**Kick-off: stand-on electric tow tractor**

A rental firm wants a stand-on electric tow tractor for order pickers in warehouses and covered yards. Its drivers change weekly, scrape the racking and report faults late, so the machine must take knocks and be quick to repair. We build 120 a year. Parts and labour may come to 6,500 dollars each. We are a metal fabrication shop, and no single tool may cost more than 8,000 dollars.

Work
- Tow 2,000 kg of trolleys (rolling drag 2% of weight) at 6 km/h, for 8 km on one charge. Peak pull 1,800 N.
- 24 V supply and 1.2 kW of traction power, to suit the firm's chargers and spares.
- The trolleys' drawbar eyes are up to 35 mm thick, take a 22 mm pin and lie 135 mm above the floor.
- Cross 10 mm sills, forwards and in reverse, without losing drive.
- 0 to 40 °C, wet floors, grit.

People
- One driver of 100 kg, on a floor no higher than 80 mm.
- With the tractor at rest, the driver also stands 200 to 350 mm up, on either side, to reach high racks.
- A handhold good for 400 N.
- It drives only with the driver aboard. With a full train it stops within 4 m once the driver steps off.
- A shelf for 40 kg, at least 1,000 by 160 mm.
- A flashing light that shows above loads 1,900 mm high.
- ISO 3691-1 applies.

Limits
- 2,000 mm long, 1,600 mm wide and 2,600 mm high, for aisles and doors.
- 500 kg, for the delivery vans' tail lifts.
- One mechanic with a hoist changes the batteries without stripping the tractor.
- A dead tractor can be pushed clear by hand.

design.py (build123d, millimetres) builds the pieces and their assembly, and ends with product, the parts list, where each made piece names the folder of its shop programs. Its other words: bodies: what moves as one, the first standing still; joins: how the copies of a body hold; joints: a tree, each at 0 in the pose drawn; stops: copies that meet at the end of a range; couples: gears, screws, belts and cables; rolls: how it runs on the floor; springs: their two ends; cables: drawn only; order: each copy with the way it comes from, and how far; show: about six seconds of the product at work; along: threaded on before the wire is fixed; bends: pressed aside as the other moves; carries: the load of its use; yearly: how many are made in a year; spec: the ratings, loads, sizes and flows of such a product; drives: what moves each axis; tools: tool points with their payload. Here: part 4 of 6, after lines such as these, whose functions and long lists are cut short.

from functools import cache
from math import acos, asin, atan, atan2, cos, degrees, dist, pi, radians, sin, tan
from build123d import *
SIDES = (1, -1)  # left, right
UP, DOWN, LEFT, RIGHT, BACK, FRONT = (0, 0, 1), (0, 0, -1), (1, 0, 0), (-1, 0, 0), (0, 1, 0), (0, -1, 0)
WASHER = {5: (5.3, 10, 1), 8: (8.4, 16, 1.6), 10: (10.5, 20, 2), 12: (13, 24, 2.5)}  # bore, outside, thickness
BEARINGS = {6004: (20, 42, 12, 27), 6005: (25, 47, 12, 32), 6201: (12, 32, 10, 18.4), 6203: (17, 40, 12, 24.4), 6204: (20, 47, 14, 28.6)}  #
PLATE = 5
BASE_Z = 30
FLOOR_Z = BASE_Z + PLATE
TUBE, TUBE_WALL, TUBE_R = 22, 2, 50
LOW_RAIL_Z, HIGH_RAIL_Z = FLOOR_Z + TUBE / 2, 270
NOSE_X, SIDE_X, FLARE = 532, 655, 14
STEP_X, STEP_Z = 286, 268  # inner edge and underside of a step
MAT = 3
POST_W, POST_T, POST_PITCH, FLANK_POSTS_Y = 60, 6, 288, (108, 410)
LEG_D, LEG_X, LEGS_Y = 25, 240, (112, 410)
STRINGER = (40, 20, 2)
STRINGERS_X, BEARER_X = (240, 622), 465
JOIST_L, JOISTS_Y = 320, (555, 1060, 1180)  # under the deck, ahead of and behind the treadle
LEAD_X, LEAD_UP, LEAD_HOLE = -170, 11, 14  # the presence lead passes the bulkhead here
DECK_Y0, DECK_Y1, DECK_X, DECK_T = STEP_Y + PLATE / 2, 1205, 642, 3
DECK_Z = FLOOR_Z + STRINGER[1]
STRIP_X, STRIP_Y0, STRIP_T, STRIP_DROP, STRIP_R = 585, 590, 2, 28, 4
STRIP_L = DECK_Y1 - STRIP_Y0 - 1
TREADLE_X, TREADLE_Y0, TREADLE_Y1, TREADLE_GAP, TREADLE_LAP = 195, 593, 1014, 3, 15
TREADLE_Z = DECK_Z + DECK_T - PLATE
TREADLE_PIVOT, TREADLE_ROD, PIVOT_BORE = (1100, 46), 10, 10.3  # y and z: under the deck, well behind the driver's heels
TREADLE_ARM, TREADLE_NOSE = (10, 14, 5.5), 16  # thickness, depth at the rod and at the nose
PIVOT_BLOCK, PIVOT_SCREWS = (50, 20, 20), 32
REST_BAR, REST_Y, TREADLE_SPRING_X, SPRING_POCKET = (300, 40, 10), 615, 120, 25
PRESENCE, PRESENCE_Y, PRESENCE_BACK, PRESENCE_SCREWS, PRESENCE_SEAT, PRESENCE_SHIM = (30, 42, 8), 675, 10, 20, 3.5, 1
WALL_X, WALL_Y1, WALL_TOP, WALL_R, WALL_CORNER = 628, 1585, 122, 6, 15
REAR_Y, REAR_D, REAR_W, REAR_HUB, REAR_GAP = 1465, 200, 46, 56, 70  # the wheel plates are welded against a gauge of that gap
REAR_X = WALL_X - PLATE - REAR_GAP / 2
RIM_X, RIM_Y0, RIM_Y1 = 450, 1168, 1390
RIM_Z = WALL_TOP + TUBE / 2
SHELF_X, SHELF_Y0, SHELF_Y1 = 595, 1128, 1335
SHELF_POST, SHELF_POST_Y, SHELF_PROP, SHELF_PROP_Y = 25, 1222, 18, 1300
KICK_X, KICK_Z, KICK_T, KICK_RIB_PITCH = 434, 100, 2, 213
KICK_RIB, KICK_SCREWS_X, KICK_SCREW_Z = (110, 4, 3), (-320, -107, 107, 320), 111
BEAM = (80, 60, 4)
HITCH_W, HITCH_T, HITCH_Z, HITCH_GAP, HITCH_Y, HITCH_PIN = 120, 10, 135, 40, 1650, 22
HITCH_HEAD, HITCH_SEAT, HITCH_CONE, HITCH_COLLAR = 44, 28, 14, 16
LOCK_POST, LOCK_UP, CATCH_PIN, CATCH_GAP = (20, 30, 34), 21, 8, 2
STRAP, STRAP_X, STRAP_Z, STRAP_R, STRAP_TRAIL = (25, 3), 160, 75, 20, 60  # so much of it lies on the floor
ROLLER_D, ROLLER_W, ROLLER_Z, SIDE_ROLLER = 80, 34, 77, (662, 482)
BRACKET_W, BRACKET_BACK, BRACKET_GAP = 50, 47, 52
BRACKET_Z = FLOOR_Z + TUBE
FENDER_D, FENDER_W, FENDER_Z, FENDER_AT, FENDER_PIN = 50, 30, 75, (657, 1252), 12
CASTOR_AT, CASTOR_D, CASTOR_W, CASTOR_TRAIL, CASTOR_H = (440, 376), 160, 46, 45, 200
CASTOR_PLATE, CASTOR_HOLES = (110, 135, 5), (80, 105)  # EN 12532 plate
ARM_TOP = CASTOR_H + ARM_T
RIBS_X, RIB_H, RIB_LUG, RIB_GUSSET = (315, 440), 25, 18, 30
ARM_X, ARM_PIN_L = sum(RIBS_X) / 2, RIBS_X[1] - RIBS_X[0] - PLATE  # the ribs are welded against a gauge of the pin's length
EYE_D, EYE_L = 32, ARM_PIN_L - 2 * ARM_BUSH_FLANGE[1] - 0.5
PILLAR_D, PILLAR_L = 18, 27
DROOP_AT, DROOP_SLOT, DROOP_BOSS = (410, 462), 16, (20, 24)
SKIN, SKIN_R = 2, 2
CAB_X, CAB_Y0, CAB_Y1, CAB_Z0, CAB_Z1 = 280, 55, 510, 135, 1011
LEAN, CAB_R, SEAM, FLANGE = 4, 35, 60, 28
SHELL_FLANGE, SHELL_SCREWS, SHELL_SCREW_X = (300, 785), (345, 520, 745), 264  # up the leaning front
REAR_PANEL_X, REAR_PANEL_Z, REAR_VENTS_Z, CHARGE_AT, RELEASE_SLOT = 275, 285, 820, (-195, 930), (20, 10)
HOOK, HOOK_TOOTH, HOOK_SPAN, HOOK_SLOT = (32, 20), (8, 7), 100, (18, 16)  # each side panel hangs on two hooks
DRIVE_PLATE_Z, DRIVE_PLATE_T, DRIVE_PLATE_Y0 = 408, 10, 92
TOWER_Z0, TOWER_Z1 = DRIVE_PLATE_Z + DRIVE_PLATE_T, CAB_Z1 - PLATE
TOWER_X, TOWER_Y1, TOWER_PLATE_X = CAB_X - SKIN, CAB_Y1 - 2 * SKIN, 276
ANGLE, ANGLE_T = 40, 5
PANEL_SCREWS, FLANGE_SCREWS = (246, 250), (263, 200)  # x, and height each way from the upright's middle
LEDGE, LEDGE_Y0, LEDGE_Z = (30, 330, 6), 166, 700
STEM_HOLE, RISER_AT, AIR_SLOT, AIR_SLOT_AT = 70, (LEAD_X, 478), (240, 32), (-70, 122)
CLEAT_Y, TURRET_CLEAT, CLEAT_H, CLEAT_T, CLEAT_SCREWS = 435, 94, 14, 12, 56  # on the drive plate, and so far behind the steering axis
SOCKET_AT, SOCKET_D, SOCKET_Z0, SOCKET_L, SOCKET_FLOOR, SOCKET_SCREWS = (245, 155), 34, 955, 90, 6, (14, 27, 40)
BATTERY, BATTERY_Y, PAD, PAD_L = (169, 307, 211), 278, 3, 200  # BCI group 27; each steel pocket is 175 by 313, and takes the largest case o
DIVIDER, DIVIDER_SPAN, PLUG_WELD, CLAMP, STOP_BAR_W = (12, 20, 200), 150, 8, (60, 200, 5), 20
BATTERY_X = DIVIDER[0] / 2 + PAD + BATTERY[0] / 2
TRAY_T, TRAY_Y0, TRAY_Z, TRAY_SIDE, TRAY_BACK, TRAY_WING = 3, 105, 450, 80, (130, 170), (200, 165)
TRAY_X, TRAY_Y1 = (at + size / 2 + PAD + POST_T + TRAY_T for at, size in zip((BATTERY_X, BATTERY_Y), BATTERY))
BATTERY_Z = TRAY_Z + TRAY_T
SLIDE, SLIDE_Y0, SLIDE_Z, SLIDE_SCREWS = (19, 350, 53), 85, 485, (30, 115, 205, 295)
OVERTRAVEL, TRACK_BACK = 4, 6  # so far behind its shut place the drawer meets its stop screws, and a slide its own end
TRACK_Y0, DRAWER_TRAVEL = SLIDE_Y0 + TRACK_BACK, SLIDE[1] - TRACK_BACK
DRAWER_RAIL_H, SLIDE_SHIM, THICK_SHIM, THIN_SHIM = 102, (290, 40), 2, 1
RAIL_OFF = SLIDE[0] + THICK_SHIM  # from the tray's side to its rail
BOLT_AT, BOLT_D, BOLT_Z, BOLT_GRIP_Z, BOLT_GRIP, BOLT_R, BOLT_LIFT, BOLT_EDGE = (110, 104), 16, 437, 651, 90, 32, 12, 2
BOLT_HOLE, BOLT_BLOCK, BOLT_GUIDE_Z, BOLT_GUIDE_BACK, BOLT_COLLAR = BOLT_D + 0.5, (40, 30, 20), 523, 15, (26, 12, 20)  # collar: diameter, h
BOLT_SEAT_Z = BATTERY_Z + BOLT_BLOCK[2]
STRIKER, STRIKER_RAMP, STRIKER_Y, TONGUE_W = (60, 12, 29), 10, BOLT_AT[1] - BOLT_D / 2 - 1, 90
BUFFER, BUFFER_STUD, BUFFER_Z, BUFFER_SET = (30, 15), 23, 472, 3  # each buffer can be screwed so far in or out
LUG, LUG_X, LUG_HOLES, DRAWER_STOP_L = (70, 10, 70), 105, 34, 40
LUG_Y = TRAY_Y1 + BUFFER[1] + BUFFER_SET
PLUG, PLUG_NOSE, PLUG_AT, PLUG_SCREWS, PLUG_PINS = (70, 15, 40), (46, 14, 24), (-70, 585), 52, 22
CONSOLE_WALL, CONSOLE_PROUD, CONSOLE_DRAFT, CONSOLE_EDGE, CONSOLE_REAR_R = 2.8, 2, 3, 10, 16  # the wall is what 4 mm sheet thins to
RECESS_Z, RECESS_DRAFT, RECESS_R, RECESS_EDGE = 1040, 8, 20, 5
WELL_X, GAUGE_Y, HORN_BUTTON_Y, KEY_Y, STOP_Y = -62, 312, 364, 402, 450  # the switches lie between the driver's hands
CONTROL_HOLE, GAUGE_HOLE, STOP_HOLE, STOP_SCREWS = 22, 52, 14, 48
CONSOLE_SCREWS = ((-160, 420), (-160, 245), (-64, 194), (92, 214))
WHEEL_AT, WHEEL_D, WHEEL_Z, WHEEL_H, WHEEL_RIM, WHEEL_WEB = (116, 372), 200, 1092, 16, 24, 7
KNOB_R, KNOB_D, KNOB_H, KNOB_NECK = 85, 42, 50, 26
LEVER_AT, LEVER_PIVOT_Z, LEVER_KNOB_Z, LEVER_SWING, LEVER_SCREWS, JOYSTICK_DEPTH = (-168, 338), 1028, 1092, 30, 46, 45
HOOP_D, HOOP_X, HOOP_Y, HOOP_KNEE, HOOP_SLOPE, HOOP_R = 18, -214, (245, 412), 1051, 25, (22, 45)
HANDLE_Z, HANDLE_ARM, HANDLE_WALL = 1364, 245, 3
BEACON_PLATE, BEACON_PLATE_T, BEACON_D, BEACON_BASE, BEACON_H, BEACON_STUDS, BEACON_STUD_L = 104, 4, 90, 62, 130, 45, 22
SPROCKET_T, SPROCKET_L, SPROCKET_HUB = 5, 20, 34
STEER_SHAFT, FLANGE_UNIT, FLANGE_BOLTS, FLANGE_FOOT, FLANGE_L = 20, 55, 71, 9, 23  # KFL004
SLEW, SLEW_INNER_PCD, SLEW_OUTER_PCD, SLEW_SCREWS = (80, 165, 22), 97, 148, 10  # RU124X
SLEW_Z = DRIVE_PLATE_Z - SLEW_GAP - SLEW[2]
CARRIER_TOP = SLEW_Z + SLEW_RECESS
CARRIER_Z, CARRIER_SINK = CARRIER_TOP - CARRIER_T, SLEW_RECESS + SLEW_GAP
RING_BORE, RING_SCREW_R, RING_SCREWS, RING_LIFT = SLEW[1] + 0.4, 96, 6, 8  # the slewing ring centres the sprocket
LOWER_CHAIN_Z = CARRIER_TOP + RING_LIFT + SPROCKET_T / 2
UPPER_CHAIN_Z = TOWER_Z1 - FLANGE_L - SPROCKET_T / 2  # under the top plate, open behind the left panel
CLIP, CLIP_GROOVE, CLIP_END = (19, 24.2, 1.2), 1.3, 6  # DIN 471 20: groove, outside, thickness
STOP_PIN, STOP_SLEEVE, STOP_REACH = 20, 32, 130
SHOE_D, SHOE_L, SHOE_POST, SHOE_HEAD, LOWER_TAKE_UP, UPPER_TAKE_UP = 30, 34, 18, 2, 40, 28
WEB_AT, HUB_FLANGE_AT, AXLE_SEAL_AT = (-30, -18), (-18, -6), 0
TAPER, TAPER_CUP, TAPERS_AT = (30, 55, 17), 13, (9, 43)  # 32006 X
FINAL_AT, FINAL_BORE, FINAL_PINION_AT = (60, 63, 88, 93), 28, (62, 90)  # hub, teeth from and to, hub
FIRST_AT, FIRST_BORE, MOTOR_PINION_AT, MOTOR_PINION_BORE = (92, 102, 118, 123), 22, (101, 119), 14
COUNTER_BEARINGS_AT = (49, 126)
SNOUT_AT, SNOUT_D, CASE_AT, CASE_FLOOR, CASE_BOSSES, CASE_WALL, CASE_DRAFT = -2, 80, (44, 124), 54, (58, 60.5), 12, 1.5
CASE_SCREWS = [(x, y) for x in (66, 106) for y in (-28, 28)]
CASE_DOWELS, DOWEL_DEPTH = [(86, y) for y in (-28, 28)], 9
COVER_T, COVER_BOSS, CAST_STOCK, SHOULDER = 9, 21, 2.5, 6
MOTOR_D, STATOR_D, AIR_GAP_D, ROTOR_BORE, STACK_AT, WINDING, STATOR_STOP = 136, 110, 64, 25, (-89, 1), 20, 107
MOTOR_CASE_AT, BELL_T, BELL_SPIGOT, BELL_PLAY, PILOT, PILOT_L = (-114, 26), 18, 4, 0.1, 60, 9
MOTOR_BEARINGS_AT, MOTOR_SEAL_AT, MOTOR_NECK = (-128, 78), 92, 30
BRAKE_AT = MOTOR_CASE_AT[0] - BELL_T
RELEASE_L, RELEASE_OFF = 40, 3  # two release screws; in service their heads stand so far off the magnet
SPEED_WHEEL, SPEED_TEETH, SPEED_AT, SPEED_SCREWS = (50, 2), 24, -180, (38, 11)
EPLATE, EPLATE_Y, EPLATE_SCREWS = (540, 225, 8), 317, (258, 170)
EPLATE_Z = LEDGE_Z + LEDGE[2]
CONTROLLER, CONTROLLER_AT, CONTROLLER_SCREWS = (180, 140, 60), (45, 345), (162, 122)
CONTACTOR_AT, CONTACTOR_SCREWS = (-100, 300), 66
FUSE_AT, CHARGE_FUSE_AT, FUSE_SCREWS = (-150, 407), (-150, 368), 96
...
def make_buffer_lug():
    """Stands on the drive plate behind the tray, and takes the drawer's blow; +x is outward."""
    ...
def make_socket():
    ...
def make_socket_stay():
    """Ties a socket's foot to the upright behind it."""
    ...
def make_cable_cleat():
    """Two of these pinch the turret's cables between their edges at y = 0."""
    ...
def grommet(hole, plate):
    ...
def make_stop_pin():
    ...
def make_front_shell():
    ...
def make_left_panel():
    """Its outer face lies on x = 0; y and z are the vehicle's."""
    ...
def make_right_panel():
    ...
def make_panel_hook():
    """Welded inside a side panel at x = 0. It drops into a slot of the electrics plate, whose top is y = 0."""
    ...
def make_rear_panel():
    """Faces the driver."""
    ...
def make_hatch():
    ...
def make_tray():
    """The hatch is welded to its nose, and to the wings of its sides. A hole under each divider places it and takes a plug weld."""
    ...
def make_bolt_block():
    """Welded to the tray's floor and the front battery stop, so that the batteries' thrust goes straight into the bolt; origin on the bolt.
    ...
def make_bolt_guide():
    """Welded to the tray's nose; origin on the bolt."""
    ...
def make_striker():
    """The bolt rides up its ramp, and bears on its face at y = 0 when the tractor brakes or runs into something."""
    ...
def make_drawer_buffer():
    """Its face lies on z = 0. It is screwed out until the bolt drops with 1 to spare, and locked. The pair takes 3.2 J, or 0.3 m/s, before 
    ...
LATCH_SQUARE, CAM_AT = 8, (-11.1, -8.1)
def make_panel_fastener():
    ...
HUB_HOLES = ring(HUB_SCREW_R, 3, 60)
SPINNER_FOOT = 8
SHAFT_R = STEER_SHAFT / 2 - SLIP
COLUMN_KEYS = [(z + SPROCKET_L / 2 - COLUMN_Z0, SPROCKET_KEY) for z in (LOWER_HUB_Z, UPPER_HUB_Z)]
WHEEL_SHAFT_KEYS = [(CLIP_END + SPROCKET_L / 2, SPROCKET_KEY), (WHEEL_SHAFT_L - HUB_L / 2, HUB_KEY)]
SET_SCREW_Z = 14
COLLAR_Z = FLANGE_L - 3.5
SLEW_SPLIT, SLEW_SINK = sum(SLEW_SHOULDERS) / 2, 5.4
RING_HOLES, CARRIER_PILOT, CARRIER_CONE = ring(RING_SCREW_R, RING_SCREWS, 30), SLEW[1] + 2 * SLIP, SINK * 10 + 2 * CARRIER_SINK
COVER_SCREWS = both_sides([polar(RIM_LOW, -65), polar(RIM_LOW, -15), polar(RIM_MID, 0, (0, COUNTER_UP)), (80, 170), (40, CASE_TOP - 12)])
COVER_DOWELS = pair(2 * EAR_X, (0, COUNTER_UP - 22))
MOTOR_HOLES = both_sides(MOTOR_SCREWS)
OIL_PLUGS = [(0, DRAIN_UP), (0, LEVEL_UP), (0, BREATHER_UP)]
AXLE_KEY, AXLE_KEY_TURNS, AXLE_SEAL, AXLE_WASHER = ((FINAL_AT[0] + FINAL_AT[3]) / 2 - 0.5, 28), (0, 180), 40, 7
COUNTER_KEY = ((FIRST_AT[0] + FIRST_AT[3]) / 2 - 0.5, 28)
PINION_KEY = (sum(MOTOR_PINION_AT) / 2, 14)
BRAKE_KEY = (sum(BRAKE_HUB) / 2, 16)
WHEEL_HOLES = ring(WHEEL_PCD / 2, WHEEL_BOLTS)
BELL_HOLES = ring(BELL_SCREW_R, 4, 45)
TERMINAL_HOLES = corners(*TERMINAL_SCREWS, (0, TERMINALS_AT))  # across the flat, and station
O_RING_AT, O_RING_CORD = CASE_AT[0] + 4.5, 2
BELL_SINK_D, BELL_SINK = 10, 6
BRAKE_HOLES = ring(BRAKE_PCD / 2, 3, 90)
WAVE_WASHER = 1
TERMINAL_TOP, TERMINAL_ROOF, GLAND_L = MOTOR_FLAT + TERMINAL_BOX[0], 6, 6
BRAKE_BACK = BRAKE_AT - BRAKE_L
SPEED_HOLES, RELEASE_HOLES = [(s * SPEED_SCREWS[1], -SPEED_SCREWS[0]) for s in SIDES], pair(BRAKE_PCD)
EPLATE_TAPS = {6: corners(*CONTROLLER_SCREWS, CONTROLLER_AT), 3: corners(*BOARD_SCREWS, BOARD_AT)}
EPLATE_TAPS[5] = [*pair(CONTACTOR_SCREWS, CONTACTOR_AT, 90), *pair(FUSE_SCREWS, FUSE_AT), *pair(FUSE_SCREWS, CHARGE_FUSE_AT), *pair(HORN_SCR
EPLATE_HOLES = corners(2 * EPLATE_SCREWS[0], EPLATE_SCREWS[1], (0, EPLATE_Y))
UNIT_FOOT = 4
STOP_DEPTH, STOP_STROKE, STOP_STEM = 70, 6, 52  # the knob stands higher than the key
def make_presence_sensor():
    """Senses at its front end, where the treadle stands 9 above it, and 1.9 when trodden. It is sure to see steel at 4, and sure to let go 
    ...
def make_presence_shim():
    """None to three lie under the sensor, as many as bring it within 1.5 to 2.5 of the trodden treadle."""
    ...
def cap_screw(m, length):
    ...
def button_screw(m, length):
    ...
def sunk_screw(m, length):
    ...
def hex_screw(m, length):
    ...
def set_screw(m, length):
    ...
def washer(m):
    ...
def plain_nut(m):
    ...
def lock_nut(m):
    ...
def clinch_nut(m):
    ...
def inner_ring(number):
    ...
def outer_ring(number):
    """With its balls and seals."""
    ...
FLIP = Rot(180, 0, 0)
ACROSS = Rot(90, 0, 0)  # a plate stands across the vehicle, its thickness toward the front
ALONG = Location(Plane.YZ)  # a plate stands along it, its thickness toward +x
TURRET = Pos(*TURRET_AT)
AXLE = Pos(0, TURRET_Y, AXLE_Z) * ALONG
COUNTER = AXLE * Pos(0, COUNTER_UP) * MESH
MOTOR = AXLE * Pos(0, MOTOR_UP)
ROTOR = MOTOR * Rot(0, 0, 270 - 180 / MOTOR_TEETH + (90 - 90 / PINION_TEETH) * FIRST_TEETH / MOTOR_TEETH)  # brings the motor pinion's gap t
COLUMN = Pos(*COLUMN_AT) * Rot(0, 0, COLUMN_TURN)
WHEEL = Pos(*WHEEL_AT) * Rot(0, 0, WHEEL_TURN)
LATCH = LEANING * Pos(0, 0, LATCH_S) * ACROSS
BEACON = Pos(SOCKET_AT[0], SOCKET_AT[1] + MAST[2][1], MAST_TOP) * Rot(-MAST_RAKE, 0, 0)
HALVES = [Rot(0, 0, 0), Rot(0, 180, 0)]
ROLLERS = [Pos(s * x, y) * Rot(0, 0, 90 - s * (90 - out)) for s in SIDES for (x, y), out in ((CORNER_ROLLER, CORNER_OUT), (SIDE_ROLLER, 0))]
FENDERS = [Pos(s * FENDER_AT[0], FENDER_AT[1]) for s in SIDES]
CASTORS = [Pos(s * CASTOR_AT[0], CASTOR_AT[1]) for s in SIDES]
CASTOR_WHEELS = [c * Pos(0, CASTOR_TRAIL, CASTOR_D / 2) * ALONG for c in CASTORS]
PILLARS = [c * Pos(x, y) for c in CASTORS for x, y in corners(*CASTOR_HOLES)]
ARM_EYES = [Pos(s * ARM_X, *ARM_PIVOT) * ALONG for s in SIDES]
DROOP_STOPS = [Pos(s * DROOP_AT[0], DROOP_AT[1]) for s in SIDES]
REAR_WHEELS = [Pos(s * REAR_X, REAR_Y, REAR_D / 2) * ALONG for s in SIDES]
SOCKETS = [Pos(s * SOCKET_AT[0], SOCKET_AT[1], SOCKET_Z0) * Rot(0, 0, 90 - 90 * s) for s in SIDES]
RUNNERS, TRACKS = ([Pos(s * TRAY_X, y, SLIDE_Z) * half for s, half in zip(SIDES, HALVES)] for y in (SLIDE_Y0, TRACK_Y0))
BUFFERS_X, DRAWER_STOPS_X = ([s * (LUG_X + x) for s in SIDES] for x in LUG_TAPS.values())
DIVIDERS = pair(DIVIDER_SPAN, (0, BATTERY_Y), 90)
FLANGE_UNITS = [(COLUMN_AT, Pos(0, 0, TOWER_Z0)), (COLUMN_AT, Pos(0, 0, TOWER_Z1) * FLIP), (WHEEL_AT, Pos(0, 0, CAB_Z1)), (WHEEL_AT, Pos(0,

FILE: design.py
INSERTS = [Pos(*at) * unit for at, unit in FLANGE_UNITS]
SPROCKETS = [shaft * Pos(0, 0, z + SPROCKET_L) * FLIP for shaft, z in ((COLUMN, LOWER_HUB_Z), (WHEEL, UPPER_HUB_Z), (COLUMN, UPPER_HUB_Z))]
STOP_SWITCH = Pos(WELL_X, STOP_Y, TOWER_Z1)
HITCH = Pos(0, HITCH_Y, HITCH_Z + HITCH_GAP / 2 + HITCH_T)
HITCH_LOCK = HITCH * Pos(HITCH_HEAD / 2 + CATCH_GAP + LOCK_POST[0], 0, LOCK_UP) * ALONG
SHOES = [Pos(*LOWER_SHOE, DRIVE_PLATE_Z) * FLIP, Pos(*UPPER_SHOE, TOWER_Z1) * FLIP]
SHOE_WASHERS = [Pos(*LOWER_SHOE, TOWER_Z0), SHOES[1] * Pos(0, 0, SHOE_L)]
CLEATS = [Pos(0, CLEAT_Y, TOWER_Z0 + CLEAT_H) * Rot(0, 0, 180), TURRET * Pos(0, TURRET_CLEAT, CARRIER_Z - CLEAT_H)]
EPLATE_TOP, PANEL_Y = EPLATE_Z + EPLATE[2], TOWER_Y1 + SKIN
BATTERY_TOP, PACKER_Z = BATTERY_Z + BATTERY[2], TRAY_Z + TRAY_SIDE - STOP_BAR_W


def up(points, z, frame=Pos()):
    return [frame * Pos(x, y, z) for x, y in points]


def down(points, z, frame=Pos()):
    return [place * FLIP for place in up(points, z, frame)]


def lifted(frames, *heights):
    return [frame * Pos(0, 0, z) for frame in frames for z in heights]


def both_ends(frames, z):
    return [frame * turn * Pos(0, 0, z) for frame in frames for turn in (Pos(), FLIP)]


def round_batteries(off):
    """Four bars so far from the batteries: on the tray's back in line with the buffers, across its floor in front, and along its sides."""
    ends = [Pos(0, BATTERY_Y + s * (BATTERY[1] / 2 + off), z) * Rot(0, 90, 0) for s, z in zip(SIDES, (BUFFER_Z, BATTERY_Z + STOP_BAR_W / 2))]
    return ends + [Pos(s * (BATTERY_X + BATTERY[0] / 2 + off), BATTERY_Y, PACKER_Z) * Rot(-90, 0, 90) for s in SIDES]


def on_panel(y=PANEL_Y):
    return Pos(CHARGE_AT[0], y, CHARGE_AT[1]) * Rot(-90, 0, 0)


def in_well(*ys):
    return up([(WELL_X, y) for y in ys], RECESS_Z)


def under_well(*ys):
    return down([(WELL_X, y) for y in ys], RECESS_Z - CONSOLE_WALL)


def on_flank(s, y):
    return Pos(s * flank_x(y), y) * Rot(0, 0, 90 - s * FLARE)


AT = {
    # chassis
    "Base plate": [Pos(0, 0, BASE_Z)],
    "Lower rail": [Pos(0, 0, LOW_RAIL_Z) * half for half in HALVES],
    "Upper rail": [Pos(0, 0, HIGH_RAIL_Z) * half for half in HALVES],
    "Post": lifted([place for s in SIDES for place in (*[Pos(s * k * POST_PITCH, 0) for k in (0.5, 1.5)], on_flank(s, FLANK_POSTS_Y[0]))], LOW_RAIL_Z + TUBE / 2),
    "Last post": lifted([on_flank(s, FLANK_POSTS_Y[1]) for s in SIDES], LOW_RAIL_Z + TUBE / 2),
    "Bulkhead": [Pos(0, DECK_Y0, FLOOR_Z) * ACROSS],
    "Leg": up(LEG_HOLES, FLOOR_Z),
    "Cheek": [Pos(s * (LEG_X - LEG_D / 2 - PLATE / 2) - PLATE / 2, 0, FLOOR_Z) * ALONG for s in SIDES],
    "Step plate": [Pos(0, 0, STEP_Z), Pos(0, 0, STEP_Z + PLATE) * HALVES[1]],
    "Step rib": [Pos(s * x - PLATE / 2, 0) * ALONG for s in SIDES for x in RIBS_X],
    "Droop boss": lifted(DROOP_STOPS, STEP_Z - DROOP_BOSS[1]),
    "Step mat": [Pos(0, 0, STEP_Z + PLATE), Pos(0, 0, STEP_Z + PLATE + MAT) * HALVES[1]],
    "Stringer": [Pos(s * x, DECK_Y0, FLOOR_Z + STRINGER[1] / 2) * Rot(-90, 0, 0) for s in SIDES for x in STRINGERS_X],
    "Joist": [Pos(-JOIST_L / 2, y, FLOOR_Z + STRINGER[1] / 2) * ALONG for y in JOISTS_Y],
    "Bearer": up(pair(2 * BEARER_X, (0, DECK_Y0)), FLOOR_Z),
    "Rest bar": [Pos(0, REST_Y, FLOOR_Z)],
    "Rear wall": [Pos(0, DECK_Y1, FLOOR_Z)],
    "Wheel plate": [Pos(s * x - PLATE / 2, WALL_BACK, FLOOR_Z) * ALONG for s in SIDES for x in (REAR_X - (REAR_GAP + PLATE) / 2, RIM_X)],
    "Lower rim": [Pos(0, RIM_Y0, RIM_Z)],
    "Shelf post": up(pair(2 * RIM_X, (0, SHELF_POST_Y)), RIM_Z + TUBE / 2),
    "Shelf prop": up(pair(2 * RIM_X, (0, SHELF_PROP_Y)), RIM_Z + TUBE / 2),
    "Shelf rim": [Pos(0, SHELF_Y0, HIGH_RAIL_Z) * half for half in HALVES],
    "Shelf plate": [Pos(0, (SHELF_Y0 + SHELF_Y1) / 2, STEP_Z)],
    "Shelf mat": [Pos(0, (SHELF_Y0 + SHELF_Y1) / 2, STEP_Z + PLATE)],
    "Hitch beam": [Pos(0, WALL_BACK, FLOOR_Z + BEAM[1] / 2) * Rot(-90, 0, 0)],
    "Crossmember": [Pos(x, WALL_Y1 - 30, FLOOR_Z + STRINGER[1] / 2) * ALONG for x in (BEAM[0] / 2, PLATE / 2 - RIM_X)],
    "Hitch plate": [Pos(0, WALL_Y1 + HITCH_T, FLOOR_Z) * ACROSS],
    "Hitch jaw": lifted([Pos(0, HITCH_Y)], HITCH_Z - HITCH_GAP / 2 - HITCH_T, HITCH_Z + HITCH_GAP / 2),
    "Hitch pin": [HITCH],
    "Lock post": [HITCH * Pos(HITCH_HEAD / 2 + CATCH_GAP + LOCK_POST[0] / 2, 0)],
    "Catch body": [HITCH_LOCK],
    "Catch pin": [HITCH_LOCK],
    # deck
    "Deck plate": [Pos(0, 0, DECK_Z)],
    "Deck mat": [Pos(0, 0, DECK_Z + DECK_T)],
    "Deck screw": up(DECK_HOLES, DECK_Z + DECK_T),
    "Tread strip": [Pos(s * STRIP_X, STRIP_Y0 + STRIP_L / 2, DECK_Z + DECK_T) * Rot(0, 0, 90 - 90 * s) for s in SIDES],
    "Strip screw": up(STRIP_HOLES, DECK_Z + DECK_T + STRIP_T),
    "Strip nut": down(STRIP_HOLES, DECK_Z),
    "Treadle": [Pos(0, 0, TREADLE_Z)],
    "Treadle arm": [Pos(s * (TREADLE_X - TREADLE_ARM[0] / 2) - TREADLE_ARM[0] / 2, 0) * ALONG for s in SIDES],
    "Treadle mat": [Pos(0, 0, TREADLE_Z + PLATE)],
    "Treadle rod": [Pos(0, *TREADLE_PIVOT) * ALONG],
    "Pivot block": [Pos(s * PIVOT_X, TREADLE_PIVOT[0], FLOOR_Z) * ALONG for s in SIDES],
    "Pivot screw": up(PIVOT_HOLES, FLOOR_Z + PIVOT_BLOCK[1]),
    "Treadle spring": up(pair(2 * TREADLE_SPRING_X, (0, REST_Y)), FLOOR_Z),
    "Presence shim": [Pos(0, PRESENCE_Y, FLOOR_Z)],
    "Presence sensor": [Pos(0, PRESENCE_Y, FLOOR_Z + PRESENCE_SHIM)],
    "Presence screw": up(PRESENCE_HOLES, FLOOR_Z + PRESENCE_SHIM + PRESENCE_SEAT),
    "Kick panel": [Pos(0, WALL_BACK + KICK_T, KICK_Z) * ACROSS],
    "Kick panel washer": [facing(x, WALL_BACK + KICK_T, KICK_SCREW_Z, BACK) for x in KICK_SCREWS_X],
    "Kick panel screw": [facing(x, WALL_BACK + KICK_T + 1, KICK_SCREW_Z, BACK) for x in KICK_SCREWS_X],
    "Antistatic strap": [Pos(STRAP_X, WALL_BACK, STRAP_Z)],
    "Strap washer": [facing(STRAP_X, WALL_BACK + STRAP[1], STRAP_Z, BACK)],
    "Strap screw": [facing(STRAP_X, WALL_BACK + STRAP[1] + 2, STRAP_Z, BACK)],
    # free wheels
    "Roller bracket": lifted(ROLLERS, BRACKET_Z),
    "Roller plate": lifted(ROLLERS, BRACKET_Z),
    "Roller boss": lifted(ROLLERS, BRACKET_Z + PLATE),
    "Guide roller": lifted(ROLLERS, ROLLER_Z),
    "Roller bearing inner": lifted(ROLLERS, ROLLER_Z, ROLLER_Z + ROLLER_W - BEARINGS[6201][2]),
    "Roller bearing outer": lifted(ROLLERS, ROLLER_Z, ROLLER_Z + ROLLER_W - BEARINGS[6201][2]),
    "Roller spacer": lifted(ROLLERS, ROLLER_Z + BEARINGS[6201][2]),
    "Roller washer": lifted(ROLLERS, ROLLER_Z + ROLLER_W),
    "Roller bolt": lifted(ROLLERS, BRACKET_Z + BRACKET_GAP + 2 * PLATE),
    "Fender pin": lifted(FENDERS, BRACKET_Z),
    "Fender roller": lifted(FENDERS, FENDER_Z),
    "Fender washer": lifted(FENDERS, BRACKET_Z + FENDER_PIN_L),
    "Fender screw": lifted(FENDERS, BRACKET_Z + FENDER_PIN_L + 3),
    "Rear tyre": REAR_WHEELS,
    "Rear hub": REAR_WHEELS,
    "Rear axle": REAR_WHEELS,
    "Rear bearing inner": both_ends(REAR_WHEELS, REAR_HUB / 2 - BEARINGS[6204][2]),
    "Rear bearing outer": both_ends(REAR_WHEELS, REAR_HUB / 2 - BEARINGS[6204][2]),
    "Rear spacer": both_ends(REAR_WHEELS, REAR_HUB / 2),
    "Rear axle screw": both_ends(REAR_WHEELS, REAR_GAP / 2 + PLATE),
    "Castor plate": CASTORS,
    "Castor fork": CASTORS,
    "Castor hub": CASTOR_WHEELS,
    "Castor tyre": CASTOR_WHEELS,
    "Left arm": [Pos()],
    "Right arm": [Pos()],
    "Arm eye": ARM_EYES,
    "Arm bush": both_ends(ARM_EYES, EYE_L / 2),
    "Arm pin": ARM_EYES,
    "Arm pin screw": both_ends(ARM_EYES, ARM_PIN_L / 2 + PLATE),
    "Castor screw": lifted(PILLARS, ARM_TOP),
    "Castor nut": [p * FLIP for p in lifted(PILLARS, CASTOR_H - CASTOR_PLATE[2])],
    "Castor pillar": lifted(PILLARS, STEP_Z - PILLAR_L),
    "Castor spring": lifted(PILLARS, ARM_TOP),
    "Droop washer": [p * FLIP for p in lifted(DROOP_STOPS, CASTOR_H)],
    "Droop screw": [p * FLIP for p in lifted(DROOP_STOPS, CASTOR_H - WASHER[10][2])],
    "Droop nut": [p * FLIP for p in lifted(DROOP_STOPS, STEP_Z - DROOP_BOSS[1])],
    "Step screw": lifted(PILLARS, STEP_Z + PLATE),
    # tower
    "Drive plate": lifted([TURRET], DRIVE_PLATE_Z),
    "Top plate": [Pos(0, 0, TOWER_Z1)],
    "Left upright": [LEANING * Pos(TOWER_X, SEAM)],
    "Right upright": [LEANING * Pos(-TOWER_X, SEAM)],
    "Rear upright": [Pos(s * TOWER_X, TOWER_Y1, TOWER_MID) * half for s, half in zip(SIDES, HALVES)],
    "Ledge": up(pair(2 * EPLATE_SCREWS[0], (0, LEDGE_Y0)), LEDGE_Z),
    "Drawer rail": [Pos(s * (TRAY_X + RAIL_OFF + PLATE / 2) - PLATE / 2, TRACK_Y0, TOWER_Z0) * ALONG for s in SIDES],
    "Plug bracket": [Pos(PLUG_AT[0], PLUG_BRACKET_Y + PLATE, TOWER_Z0) * ACROSS],
    "Socket": SOCKETS,
    "Socket stay": [Pos(s * SOCKET_AT[0], SOCKET_AT[1], SOCKET_Z0 - PLATE / 2) * half * Pos(0, 0, -PLATE / 2) for s, half in zip(SIDES, HALVES)],
    "Mast screw": [SOCKETS[0] * facing(-TUBE / 2 - 6, 0, z, RIGHT) for z in SOCKET_SCREWS],
    "Handle screw": [SOCKETS[1] * facing(TUBE / 2 - HANDLE_WALL - 0.37 - 25, 0, z, RIGHT) for z in SOCKET_SCREWS],
    "Striker": [Pos(BOLT_AT[0], STRIKER_Y, TOWER_Z0)],
    "Buffer lug": [Pos(s * LUG_X, LUG_Y + LUG[1] / 2, TOWER_Z0) * Rot(0, 0, 90 - 90 * s) for s in SIDES],
    "Drawer buffer": [facing(x, TRAY_Y1, BUFFER_Z, FRONT) for x in BUFFERS_X],
    "Buffer nut": [facing(x, LUG_Y + LUG[1], BUFFER_Z, BACK) for x in BUFFERS_X],
    "Drawer stop screw": [facing(x, TRAY_Y1 + OVERTRAVEL + DRAWER_STOP_L, BUFFER_Z, BACK) for x in DRAWER_STOPS_X],
    "Drawer stop nut": [facing(x, LUG_Y + LUG[1], BUFFER_Z, BACK) for x in DRAWER_STOPS_X],
    "Cable cleat": [cleat * Rot(s * 90, 0, 0) for cleat in CLEATS for s in SIDES],
    "Cleat screw": up(CLEAT_HOLES, TOWER_Z0 + 2 * CLEAT_H) + down(TURRET_CLEAT_HOLES, CARRIER_Z - 2 * CLEAT_H, TURRET),
    "Riser grommet": up([RISER_AT], DRIVE_PLATE_Z),
    "Lead grommet": [facing(LEAD_X, DECK_Y0, FLOOR_Z + LEAD_UP, FRONT), Pos(*SOCKET_AT, SOCKET_Z0 - PLATE)],
    "Stop pin": up(STOPS_AT, CARRIER_Z + 2, TURRET),
    "Stop sleeve": up(STOPS_AT, CARRIER_Z + 2, TURRET),
    "Tower washer": up(LEG_HOLES, TOWER_Z0),
    "Tower screw": up(LEG_HOLES, TOWER_Z0 + WASHER[12][2]),
    # cabinet
    "Front shell": [LEANING],
    "Shell nut": [LEANING * facing(side * SHELL_SCREW_X, SEAM - SKIN, s, FRONT) for side in SIDES for s in SHELL_SCREWS],
    "Shell screw": [LEANING * facing(side * SHELL_SCREW_X, SEAM + ANGLE_T, s, BACK) for side in SIDES for s in SHELL_SCREWS],
    "Left panel": [Pos(CAB_X, 0, 0)],
    "Right panel": [Pos(-CAB_X, 0, 0)],
    "Panel hook": [Pos(x, y, EPLATE_TOP) * Rot(0, 0, 0 if x > 0 else 180) * ACROSS for x, y in corners(2 * TOWER_X, HOOK_SPAN, (0, EPLATE_Y))],
    "Panel fastener": [facing(s * CAB_X, LOCK_AT.Y, LOCK_AT.Z, (s, 0, 0)) for s in SIDES],
    "Side panel screw": [facing(x, CAB_Y1, z, BACK) for x, z in corners(2 * FLANGE_SCREWS[0], 2 * FLANGE_SCREWS[1], (0, TOWER_MID))],
    "Rear panel": [Pos(0, PANEL_Y) * ACROSS],
    "Rear panel screw": [facing(x, PANEL_Y, z, BACK) for x, z in corners(2 * PANEL_SCREWS[0], 2 * PANEL_SCREWS[1], (0, TOWER_MID))],
    # drawer
    "Hatch": [LEANING * Pos(0, SKIN) * ACROSS],
    "Tray": [Pos(0, 0, TRAY_Z)],
    "Bolt block": up([BOLT_AT], BATTERY_Z),
    "Bolt guide": up([BOLT_AT], BOLT_GUIDE_Z),
    "Drawer bolt": up([BOLT_AT], BOLT_Z),
    "Bolt collar": up([BOLT_AT], BOLT_SEAT_Z),
    "Bolt screw": [Pos(*BOLT_AT, BOLT_SEAT_Z) * facing(-BOLT_D / 2 - 5, 0, BOLT_COLLAR[1] / 2, RIGHT)],
    "Bolt spring": up([BOLT_AT], BOLT_SEAT_Z + BOLT_COLLAR[1]),
    "Battery stop": round_batteries(PAD + POST_T / 2),
    "Battery divider": up(DIVIDERS, BATTERY_Z),
    "Battery pad": round_batteries(PAD / 2) + [Pos(x, y, BATTERY_Z + PAD_L / 2) * Rot(0, 0, 90) for at in DIVIDERS for x, y in pair(DIVIDER[0] + PAD, at)],
    "Battery": up(pair(2 * BATTERY_X, (0, BATTERY_Y)), BATTERY_Z),
    "Battery clamp": [Pos(0, BATTERY_Y, BATTERY_TOP)],
    "Clamp screw": up(DIVIDERS, BATTERY_TOP + CLAMP[2]),
    "Slide track": TRACKS,
    "Slide runner": RUNNERS,
    "Slide shim": [track * Pos(SLIDE[0], 0) * ALONG for track in TRACKS],
    "Thin slide shim": [track * Pos(RAIL_OFF + PLATE, 0) * ALONG for track in TRACKS],
    "Track screw": [track * facing(RAIL_OFF + PLATE + THIN_SHIM, y, 0, LEFT) for track in TRACKS for y in SLIDE_SCREWS],
    "Runner screw": [runner * facing(-TRAY_T, y, 0, RIGHT) for runner in RUNNERS for y in SLIDE_SCREWS],
    "Battery socket": [Pos(PLUG_AT[0], TRAY_Y1, PLUG_AT[1]) * Rot(-90, 0, 0)],
    "Battery plug": [Pos(PLUG_AT[0], PLUG_BRACKET_Y, PLUG_AT[1]) * ACROSS],
    "Battery socket screw": [facing(x, TRAY_Y1 - TRAY_T, z, FRONT) for x, z in pair(PLUG_SCREWS, PLUG_AT)],
    "Plug screw": [facing(x, PLUG_BRACKET_Y + PLATE, z, BACK) for x, z in pair(PLUG_SCREWS, PLUG_AT)],
    "Latch body": [LATCH],
    "Latch spindle": [LATCH],
    "Latch cam": [LATCH],
    "Cam screw": down([(0, 0)], CAM_AT[0], LATCH),
    "Latch nut": [LATCH * Pos(0, 0, -SKIN) * FLIP],
    # console
    "Console": [Pos(0, 0, CAB_Z1)],
    "Console spacer": up(CONSOLE_SCREWS, CAB_Z1),
    "Console screw": up(CONSOLE_SCREWS, RECESS_Z),
    "Steering wheel": lifted([WHEEL], WHEEL_Z),
    "Wheel hub": lifted([WHEEL], HUB_Z),
    "Hub screw": up(HUB_HOLES, WHEEL_Z + WHEEL_WEB, WHEEL),
    "Wheel centre screw": lifted([WHEEL], WHEEL_Z + WHEEL_WEB),
    "Spinner pin": [WHEEL * Pos(KNOB_R, 0, WHEEL_Z + WHEEL_H)],
    "Spinner screw": down([(KNOB_R, 0)], WHEEL_Z, WHEEL),
    "Spinner knob": [WHEEL * Pos(KNOB_R, 0, WHEEL_Z + WHEEL_H + SPINNER_FOOT)],
    "Joystick body": up([LEVER_AT], CAB_Z1),
    "Joystick lever": up([LEVER_AT], LEVER_PIVOT_Z),
    "Joystick screw": up(corners(LEVER_SCREWS, LEVER_SCREWS, LEVER_AT), CAB_Z1 + 3),
    "Lever knob": up([LEVER_AT], LEVER_KNOB_Z),
    "Hoop": [Pos(HOOP_X, HOOP_Y[0], CAB_Z1)],
    "Hoop screw": down([(HOOP_X, y) for y in HOOP_Y], TOWER_Z1),
    "Handle": [Pos(-SOCKET_AT[0], SOCKET_AT[1], SOCKET_Z0 + SOCKET_FLOOR)],
    "Handle plug": [facing(HANDLE_ARM - SOCKET_AT[0], SOCKET_AT[1], HANDLE_Z, LEFT)],
    "Rim plug": [facing(s * RIM_X, RIM_Y1, RIM_Z, BACK) for s in SIDES],
    "Mast": up([SOCKET_AT], SOCKET_Z0 + SOCKET_FLOOR),
    "Beacon plate": [BEACON],
    "Beacon base": lifted([BEACON], BEACON_PLATE_T),
    "Beacon lens": lifted([BEACON], BEACON_PLATE_T + BEACON_BASE),
    "Beacon nut": down(pair(BEACON_STUDS, angle=45), 0, BEACON),
    # steering
    "Column": lifted([COLUMN], COLUMN_Z0),
    "Wheel shaft": lifted([WHEEL], WHEEL_SHAFT_Z0),
    "Small sprocket": SPROCKETS[:2],
    "Column sprocket": SPROCKETS[2:],
    "Sprocket key": [*lifted([COLUMN], *[COLUMN_Z0 + z for z, _ in COLUMN_KEYS]), *lifted([WHEEL], WHEEL_SHAFT_Z0 + WHEEL_SHAFT_KEYS[0][0])],
    "Hub key": lifted([WHEEL], WHEEL_SHAFT_Z0 + WHEEL_SHAFT_KEYS[1][0]),
    "Sprocket screw": [s * facing(0, SHAFT_R + 6, SET_SCREW_Z, BACK) for s in SPROCKETS],
    "Shaft clip": [*lifted([COLUMN], LOWER_HUB_Z - CLIP[2], TOWER_Z0 + FLANGE_L, UPPER_HUB_Z - CLIP[2]), *lifted([WHEEL], UPPER_HUB_Z - CLIP[2])],
    "Flange housing": INSERTS,
    "Flange insert": INSERTS,
    "Collar screw": [i * facing(0, SHAFT_R + 5, COLLAR_Z, BACK) for i in INSERTS],
    "Column foot screw": up(pair(FLANGE_BOLTS, COLUMN_AT), TOWER_Z0 + FLANGE_FOOT),
    "Column head screw": down(pair(FLANGE_BOLTS, COLUMN_AT), TOWER_Z1 - FLANGE_FOOT),
    "Wheel bearing screw": down(pair(FLANGE_BOLTS, WHEEL_AT), TOWER_Z1 - FLANGE_FOOT),
    "Flange nut": [*up(pair(FLANGE_BOLTS, COLUMN_AT), CAB_Z1), *up(pair(FLANGE_BOLTS, WHEEL_AT), CAB_Z1 + FLANGE_FOOT)],
    "Lower chain": [Pos(*TURRET_AT, LOWER_CHAIN_Z) * Rot(0, 0, LOWER_HEADING)],
    "Upper chain": [Pos(*COLUMN_AT, UPPER_CHAIN_Z) * Rot(0, 0, UPPER_HEADING)],
    "Chain shoe": SHOES,
    "Shoe post": SHOES,
    "Shoe screw": lifted(SHOES[:1], SHOE_L),
    "Shoe bolt": [Pos(*UPPER_SHOE, CAB_Z1) * Rot(0, 0, UPPER_SLOT)],
    "Shoe washer": SHOE_WASHERS,
    "Shoe nut": lifted(SHOE_WASHERS, WASHER[8][2]),
    "Slewing ring outer": lifted([TURRET], SLEW_Z),
    "Slewing ring inner": lifted([TURRET], SLEW_Z),
    "Ring seat": lifted([TURRET], SLEW_Z + SLEW[2]),
    "Outer ring screw": up(OUTER_RING_HOLES, SLEW_Z + SLEW[2] - SLEW_SINK, TURRET),
    "Inner ring washer": up(INNER_RING_HOLES, TOWER_Z0, TURRET),
    "Inner ring screw": up(INNER_RING_HOLES, TOWER_Z0 + WASHER[5][2], TURRET),
    "Carrier": lifted([TURRET], CARRIER_Z),
    "Carrier screw": up(CASE_SCREWS, CARRIER_TOP - CARRIER_SINK, TURRET),
    "Carrier dowel": up(CASE_DOWELS, CARRIER_Z - 8, TURRET),
    "Turret sprocket": lifted([TURRET], CARRIER_TOP + RING_LIFT),
    "Ring spacer": up(RING_HOLES, CARRIER_TOP, TURRET),
    "Ring screw": up(RING_HOLES, CARRIER_TOP + RING_LIFT + SPROCKET_T, TURRET),
    # gearbox
    "Gear case": [AXLE],
    "Gear cover": lifted([AXLE], CASE_AT[1]),
    "Cover screw": up(COVER_SCREWS, CASE_AT[1] + COVER_T, AXLE),
    "Cover dowel": up(COVER_DOWELS, CASE_AT[1] - 8, AXLE),
    "Oil plug": up(OIL_PLUGS[:2], CASE_AT[1] + COVER_T, AXLE),
    "Breather": up(OIL_PLUGS[2:], CASE_AT[1] + COVER_T, AXLE),
    "Axle": [AXLE],
    "Axle seal": lifted([AXLE], AXLE_SEAL_AT),
    "Taper cone": [AXLE * Pos(0, 0, TAPERS_AT[0]), AXLE * Pos(0, 0, TAPERS_AT[1] + TAPER[2]) * FLIP],
    "Taper cup": [AXLE * Pos(0, 0, TAPERS_AT[0]), AXLE * Pos(0, 0, TAPERS_AT[1] + TAPER[2]) * FLIP],
    "Cone spacer": lifted([AXLE], TAPERS_AT[0] + TAPER[2]),
    "Final gear": [AXLE],
    "Axle key": lifted([AXLE * Rot(0, 0, turn) for turn in AXLE_KEY_TURNS], AXLE_KEY[0]),
    "Axle washer": lifted([AXLE], FINAL_AT[3]),
    "Axle screw": lifted([AXLE], FINAL_AT[3] + AXLE_WASHER),
    "Wheel centre": [AXLE],
    "Drive tyre": [AXLE],
    "Wheel bolt": down(WHEEL_HOLES, WEB_AT[0], AXLE),
    "Countershaft": [COUNTER],
    "First gear": [COUNTER],

    "Counter key": lifted([COUNTER], COUNTER_KEY[0]),
    "Counter spacer": lifted([COUNTER], FIRST_AT[3]),
    "Counter bearing inner": lifted([COUNTER], *COUNTER_BEARINGS_AT),
    "Counter bearing outer": lifted([COUNTER], *COUNTER_BEARINGS_AT),
    "End cap": lifted([COUNTER], CASE_AT[0]),
    # motor and brake
    "Motor case": [MOTOR],
    "Drive bell": [MOTOR],
    "Brake bell": [MOTOR],
    "Drive bell screw": up(BELL_HOLES, CASE_AT[0] - BELL_SINK, MOTOR),
    "Brake bell screw": down(BELL_HOLES, BRAKE_AT, MOTOR),
    "Motor screw": down(MOTOR_HOLES, MOTOR_CASE_AT[1], MOTOR),
    "Pilot O-ring": lifted([MOTOR], O_RING_AT),
    "Motor seal": lifted([MOTOR], MOTOR_SEAL_AT),
    "Stator": [MOTOR],
    "Winding head": [MOTOR * Pos(0, 0, STACK_AT[1]), MOTOR * Pos(0, 0, STACK_AT[0]) * FLIP],
    "Rotor": [ROTOR],
    "Motor shaft": [ROTOR],
    "Drive end bearing inner": lifted([MOTOR], MOTOR_BEARINGS_AT[1]),
    "Drive end bearing outer": lifted([MOTOR], MOTOR_BEARINGS_AT[1]),
    "Brake end bearing inner": lifted([MOTOR], MOTOR_BEARINGS_AT[0]),
    "Brake end bearing outer": lifted([MOTOR], MOTOR_BEARINGS_AT[0]),
    "Wave washer": lifted([MOTOR], MOTOR_BEARINGS_AT[0] - WAVE_WASHER),
    "Motor pinion": [ROTOR],
    "Pinion key": lifted([ROTOR], PINION_KEY[0]),
    "Pinion washer": lifted([ROTOR], MOTOR_PINION_AT[1]),
    "Pinion screw": lifted([ROTOR], MOTOR_PINION_AT[1] + 4),
    "Terminal block": [MOTOR],
    "Terminal screw": [MOTOR * facing(TERMINAL_TOP, y, z, LEFT) for y, z in TERMINAL_HOLES],
    "Brake magnet": [MOTOR],
    "Brake armature": [MOTOR],
    "Brake release screw": down(RELEASE_HOLES, BRAKE_BACK - RELEASE_OFF, MOTOR),
    "Brake disc": [ROTOR],
    "Brake key": lifted([ROTOR], BRAKE_KEY[0]),
    "Brake screw": down(BRAKE_HOLES, BRAKE_BACK, MOTOR),
    "Brake sleeve": lifted([ROTOR], SPEED_AT),
    "Speed wheel": lifted([ROTOR], SPEED_AT - SPEED_WHEEL[1]),
    "Speed wheel screw": down([(0, 0)], SPEED_AT - SPEED_WHEEL[1], ROTOR),
    "Speed sensor": [MOTOR],
    "Speed sensor screw": down(SPEED_HOLES, BRAKE_BACK - 5, MOTOR),
    # electrics
    "Electrics plate": [Pos(0, EPLATE_Y, EPLATE_Z)],
    "Electrics plate screw": up(EPLATE_HOLES, EPLATE_TOP),
    "Controller": up([CONTROLLER_AT], EPLATE_TOP),
    "Controller screw": up(EPLATE_TAPS[6], EPLATE_TOP + 10),
    "Contactor": [Pos(*CONTACTOR_AT, EPLATE_TOP) * Rot(0, 0, 90)],
    "Main fuse": up([FUSE_AT], EPLATE_TOP),
    "Charge fuse": up([CHARGE_FUSE_AT], EPLATE_TOP),
    "Horn": [Pos(*HORN_AT, EPLATE_TOP) * Rot(0, 0, 90)],
    "Unit screw": up(EPLATE_TAPS[5], EPLATE_TOP + UNIT_FOOT),
    "Interface board": up([BOARD_AT], EPLATE_TOP + BOARD_LIFT),
    "Board spacer": up(EPLATE_TAPS[3], EPLATE_TOP),
    "Board screw": up(EPLATE_TAPS[3], EPLATE_TOP + BOARD_LIFT + BOARD[2]),
    "Key switch": in_well(KEY_Y),
    "Horn button": in_well(HORN_BUTTON_Y),
    "Charging socket": [on_panel()],
    "Charge gauge": in_well(GAUGE_Y),
    "Control nut": [*under_well(KEY_Y, HORN_BUTTON_Y), on_panel(TOWER_Y1) * FLIP],
    "Gauge nut": under_well(GAUGE_Y),
    "Stop switch": [STOP_SWITCH],
    "Stop plunger": [STOP_SWITCH],
    "Stop knob": lifted([STOP_SWITCH], STOP_STEM),
    "Stop switch screw": up(pair(STOP_SCREWS), PLATE, STOP_SWITCH),
}

if __name__ == "__main__":
    assembly = Compound(children=[
        *[place * make_base_plate() for place in AT["Base plate"]],  # Base plate
        *[place * make_lower_rail() for place in AT["Lower rail"]],  # Lower rail
        *[place * make_upper_rail() for place in AT["Upper rail"]],  # Upper rail
        *[place * make_post() for place in AT["Post"]],  # Post
        *[place * make_last_post() for place in AT["Last post"]],  # Last post
        *[place * make_bulkhead() for place in AT["Bulkhead"]],  # Bulkhead
        *[place * make_leg() for place in AT["Leg"]],  # Leg
        *[place * make_cheek() for place in AT["Cheek"]],  # Cheek
        *[place * make_step_plate() for place in AT["Step plate"]],  # Step plate
        *[place * make_step_rib() for place in AT["Step rib"]],  # Step rib
        *[place * make_droop_boss() for place in AT["Droop boss"]],  # Droop boss
        *[place * make_step_mat() for place in AT["Step mat"]],  # Step mat
        *[place * make_stringer() for place in AT["Stringer"]],  # Stringer
        *[place * make_joist() for place in AT["Joist"]],  # Joist
        *[place * make_bearer() for place in AT["Bearer"]],  # Bearer
        *[place * make_rest_bar() for place in AT["Rest bar"]],  # Rest bar
        *[place * make_rear_wall() for place in AT["Rear wall"]],  # Rear wall
        *[place * make_wheel_plate() for place in AT["Wheel plate"]],  # Wheel plate
        *[place * make_lower_rim() for place in AT["Lower rim"]],  # Lower rim
        *[place * make_shelf_post() for place in AT["Shelf post"]],  # Shelf post
        *[place * make_shelf_prop() for place in AT["Shelf prop"]],  # Shelf prop
        *[place * make_shelf_rim() for place in AT["Shelf rim"]],  # Shelf rim
        *[place * make_shelf_plate() for place in AT["Shelf plate"]],  # Shelf plate
        *[place * make_shelf_mat() for place in AT["Shelf mat"]],  # Shelf mat
        *[place * make_hitch_beam() for place in AT["Hitch beam"]],  # Hitch beam
        *[place * make_crossmember() for place in AT["Crossmember"]],  # Crossmember
        *[place * make_hitch_plate() for place in AT["Hitch plate"]],  # Hitch plate
        *[place * make_hitch_jaw() for place in AT["Hitch jaw"]],  # Hitch jaw
        *[place * make_hitch_pin() for place in AT["Hitch pin"]],  # Hitch pin
        *[place * make_lock_post() for place in AT["Lock post"]],  # Lock post
        *[place * make_catch_body() for place in AT["Catch body"]],  # Catch body
        *[place * make_catch_pin() for place in AT["Catch pin"]],  # Catch pin
        *[place * make_deck_plate() for place in AT["Deck plate"]],  # Deck plate
        *[place * make_deck_mat() for place in AT["Deck mat"]],  # Deck mat
        *[place * button_screw(8, 16) for place in AT["Deck screw"]],  # Deck screw
        *[place * make_tread_strip() for place in AT["Tread strip"]],  # Tread strip
        *[place * button_screw(4, 8) for place in AT["Strip screw"]],  # Strip screw
        *[place * clinch_nut(4) for place in AT["Strip nut"]],  # Strip nut
        *[place * make_treadle() for place in AT["Treadle"]],  # Treadle
        *[place * make_treadle_arm() for place in AT["Treadle arm"]],  # Treadle arm
        *[place * make_treadle_mat() for place in AT["Treadle mat"]],  # Treadle mat
        *[place * make_treadle_rod() for place in AT["Treadle rod"]],  # Treadle rod
        *[place * make_pivot_block() for place in AT["Pivot block"]],  # Pivot block
        *[place * sunk_screw(5, 25) for place in AT["Pivot screw"]],  # Pivot screw
        *[place * make_treadle_spring() for place in AT["Treadle spring"]],  # Treadle spring
        *[place * make_presence_shim() for place in AT["Presence shim"]],  # Presence shim
        *[place * make_presence_sensor() for place in AT["Presence sensor"]],  # Presence sensor
        *[place * cap_screw(4, 12) for place in AT["Presence screw"]],  # Presence screw
        *[place * make_kick_panel() for place in AT["Kick panel"]],  # Kick panel
        *[place * washer(5) for place in AT["Kick panel washer"]],  # Kick panel washer
        *[place * button_screw(5, 8) for place in AT["Kick panel screw"]],  # Kick panel screw
        *[place * make_antistatic_strap() for place in AT["Antistatic strap"]],  # Antistatic strap
        *[place * sleeve(5.3, 15, 2, 0) for place in AT["Strap washer"]],  # Strap washer
        *[place * button_screw(5, 10) for place in AT["Strap screw"]],  # Strap screw
        *[place * make_roller_bracket() for place in AT["Roller bracket"]],  # Roller bracket
        *[place * make_roller_plate() for place in AT["Roller plate"]],  # Roller plate
        *[place * make_roller_boss() for place in AT["Roller boss"]],  # Roller boss
        *[place * make_guide_roller() for place in AT["Guide roller"]],  # Guide roller
        *[place * inner_ring(6201) for place in AT["Roller bearing inner"]],  # Roller bearing inner
        *[place * outer_ring(6201) for place in AT["Roller bearing outer"]],  # Roller bearing outer
        *[place * make_roller_spacer() for place in AT["Roller spacer"]],  # Roller spacer
        *[place * make_roller_washer() for place in AT["Roller washer"]],  # Roller washer
        *[place * hex_screw(12, 55) for place in AT["Roller bolt"]],  # Roller bolt
        *[place * make_fender_pin() for place in AT["Fender pin"]],  # Fender pin
        *[place * make_fender_roller() for place in AT["Fender roller"]],  # Fender roller
        *[place * make_fender_washer() for place in AT["Fender washer"]],  # Fender washer
        *[place * button_screw(6, 14) for place in AT["Fender screw"]],  # Fender screw
        *[place * make_rear_tyre() for place in AT["Rear tyre"]],  # Rear tyre
        *[place * make_rear_hub() for place in AT["Rear hub"]],  # Rear hub
        *[place * make_rear_axle() for place in AT["Rear axle"]],  # Rear axle
        *[place * inner_ring(6204) for place in AT["Rear bearing inner"]],  # Rear bearing inner
        *[place * outer_ring(6204) for place in AT["Rear bearing outer"]],  # Rear bearing outer
        *[place * make_rear_spacer() for place in AT["Rear spacer"]],  # Rear spacer
        *[place * button_screw(10, 20) for place in AT["Rear axle screw"]],  # Rear axle screw
        *[place * make_castor_plate() for place in AT["Castor plate"]],  # Castor plate
        *[place * make_castor_fork() for place in AT["Castor fork"]],  # Castor fork
        *[place * make_castor_hub() for place in AT["Castor hub"]],  # Castor hub
        *[place * make_castor_tyre() for place in AT["Castor tyre"]],  # Castor tyre
        *[place * make_left_arm() for place in AT["Left arm"]],  # Left arm
        *[place * make_right_arm() for place in AT["Right arm"]],  # Right arm
        *[place * make_arm_eye() for place in AT["Arm eye"]],  # Arm eye
        *[place * make_arm_bush() for place in AT["Arm bush"]],  # Arm bush
        *[place * make_arm_pin() for place in AT["Arm pin"]],  # Arm pin
        *[place * button_screw(10, 20) for place in AT["Arm pin screw"]],  # Arm pin screw
        *[place * cap_screw(10, 30) for place in AT["Castor screw"]],  # Castor screw
        *[place * lock_nut(10) for place in AT["Castor nut"]],  # Castor nut
        *[place * make_castor_pillar() for place in AT["Castor pillar"]],  # Castor pillar
        *[place * make_castor_spring() for place in AT["Castor spring"]],  # Castor spring
        *[place * washer(10) for place in AT["Droop washer"]],  # Droop washer
        *[place * hex_screw(10, 60) for place in AT["Droop screw"]],  # Droop screw
        *[place * plain_nut(10) for place in AT["Droop nut"]],  # Droop nut
        *[place * button_screw(8, 16) for place in AT["Step screw"]],  # Step screw
        *[place * make_drive_plate() for place in AT["Drive plate"]],  # Drive plate
        *[place * make_top_plate() for place in AT["Top plate"]],  # Top plate
        *[place * make_left_upright() for place in AT["Left upright"]],  # Left upright
        *[place * make_right_upright() for place in AT["Right upright"]],  # Right upright
        *[place * make_rear_upright() for place in AT["Rear upright"]],  # Rear upright
        *[place * make_ledge() for place in AT["Ledge"]],  # Ledge
        *[place * make_drawer_rail() for place in AT["Drawer rail"]],  # Drawer rail
        *[place * make_plug_bracket() for place in AT["Plug bracket"]],  # Plug bracket
        *[place * make_socket() for place in AT["Socket"]],  # Socket
        *[place * make_socket_stay() for place in AT["Socket stay"]],  # Socket stay
        *[place * set_screw(6, 6) for place in AT["Mast screw"]],  # Mast screw
        *[place * set_screw(6, 25) for place in AT["Handle screw"]],  # Handle screw
        *[place * make_striker() for place in AT["Striker"]],  # Striker
        *[place * make_buffer_lug() for place in AT["Buffer lug"]],  # Buffer lug
        *[place * make_drawer_buffer() for place in AT["Drawer buffer"]],  # Drawer buffer
        *[place * plain_nut(8) for place in AT["Buffer nut"]],  # Buffer nut
        *[place * set_screw(10, DRAWER_STOP_L) for place in AT["Drawer stop screw"]],  # Drawer stop screw
        *[place * plain_nut(10) for place in AT["Drawer stop nut"]],  # Drawer stop nut
        *[place * make_cable_cleat() for place in AT["Cable cleat"]],  # Cable cleat
        *[place * sunk_screw(4, 35) for place in AT["Cleat screw"]],  # Cleat screw
        *[place * grommet(LEAD_HOLE, DRIVE_PLATE_T) for place in AT["Riser grommet"]],  # Riser grommet
        *[place * grommet(LEAD_HOLE, PLATE) for place in AT["Lead grommet"]],  # Lead grommet
        *[place * make_stop_pin() for place in AT["Stop pin"]],  # Stop pin
        *[place * sleeve(STOP_PIN + 0.05, STOP_SLEEVE, 14) for place in AT["Stop sleeve"]],  # Stop sleeve
        *[place * washer(12) for place in AT["Tower washer"]],  # Tower washer
        *[place * cap_screw(12, 30) for place in AT["Tower screw"]],  # Tower screw
        *[place * make_front_shell() for place in AT["Front shell"]],  # Front shell
        *[place * clinch_nut(6) for place in AT["Shell nut"]],  # Shell nut
        *[place * cap_screw(6, 14) for place in AT["Shell screw"]],  # Shell screw
        *[place * make_left_panel() for place in AT["Left panel"]],  # Left panel
        *[place * make_right_panel() for place in AT["Right panel"]],  # Right panel
        *[place * make_panel_hook() for place in AT["Panel hook"]],  # Panel hook
        *[place * make_panel_fastener() for place in AT["Panel fastener"]],  # Panel fastener
        *[place * button_screw(5, 10) for place in AT["Side panel screw"]],  # Side panel screw
        *[place * make_rear_panel() for place in AT["Rear panel"]],  # Rear panel
        *[place * button_screw(5, 8) for place in AT["Rear panel screw"]],  # Rear panel screw
        *[place * make_hatch() for place in AT["Hatch"]],  # Hatch
        *[place * make_tray() for place in AT["Tray"]],  # Tray
        *[place * make_bolt_block() for place in AT["Bolt block"]],  # Bolt block
        *[place * make_bolt_guide() for place in AT["Bolt guide"]],  # Bolt guide
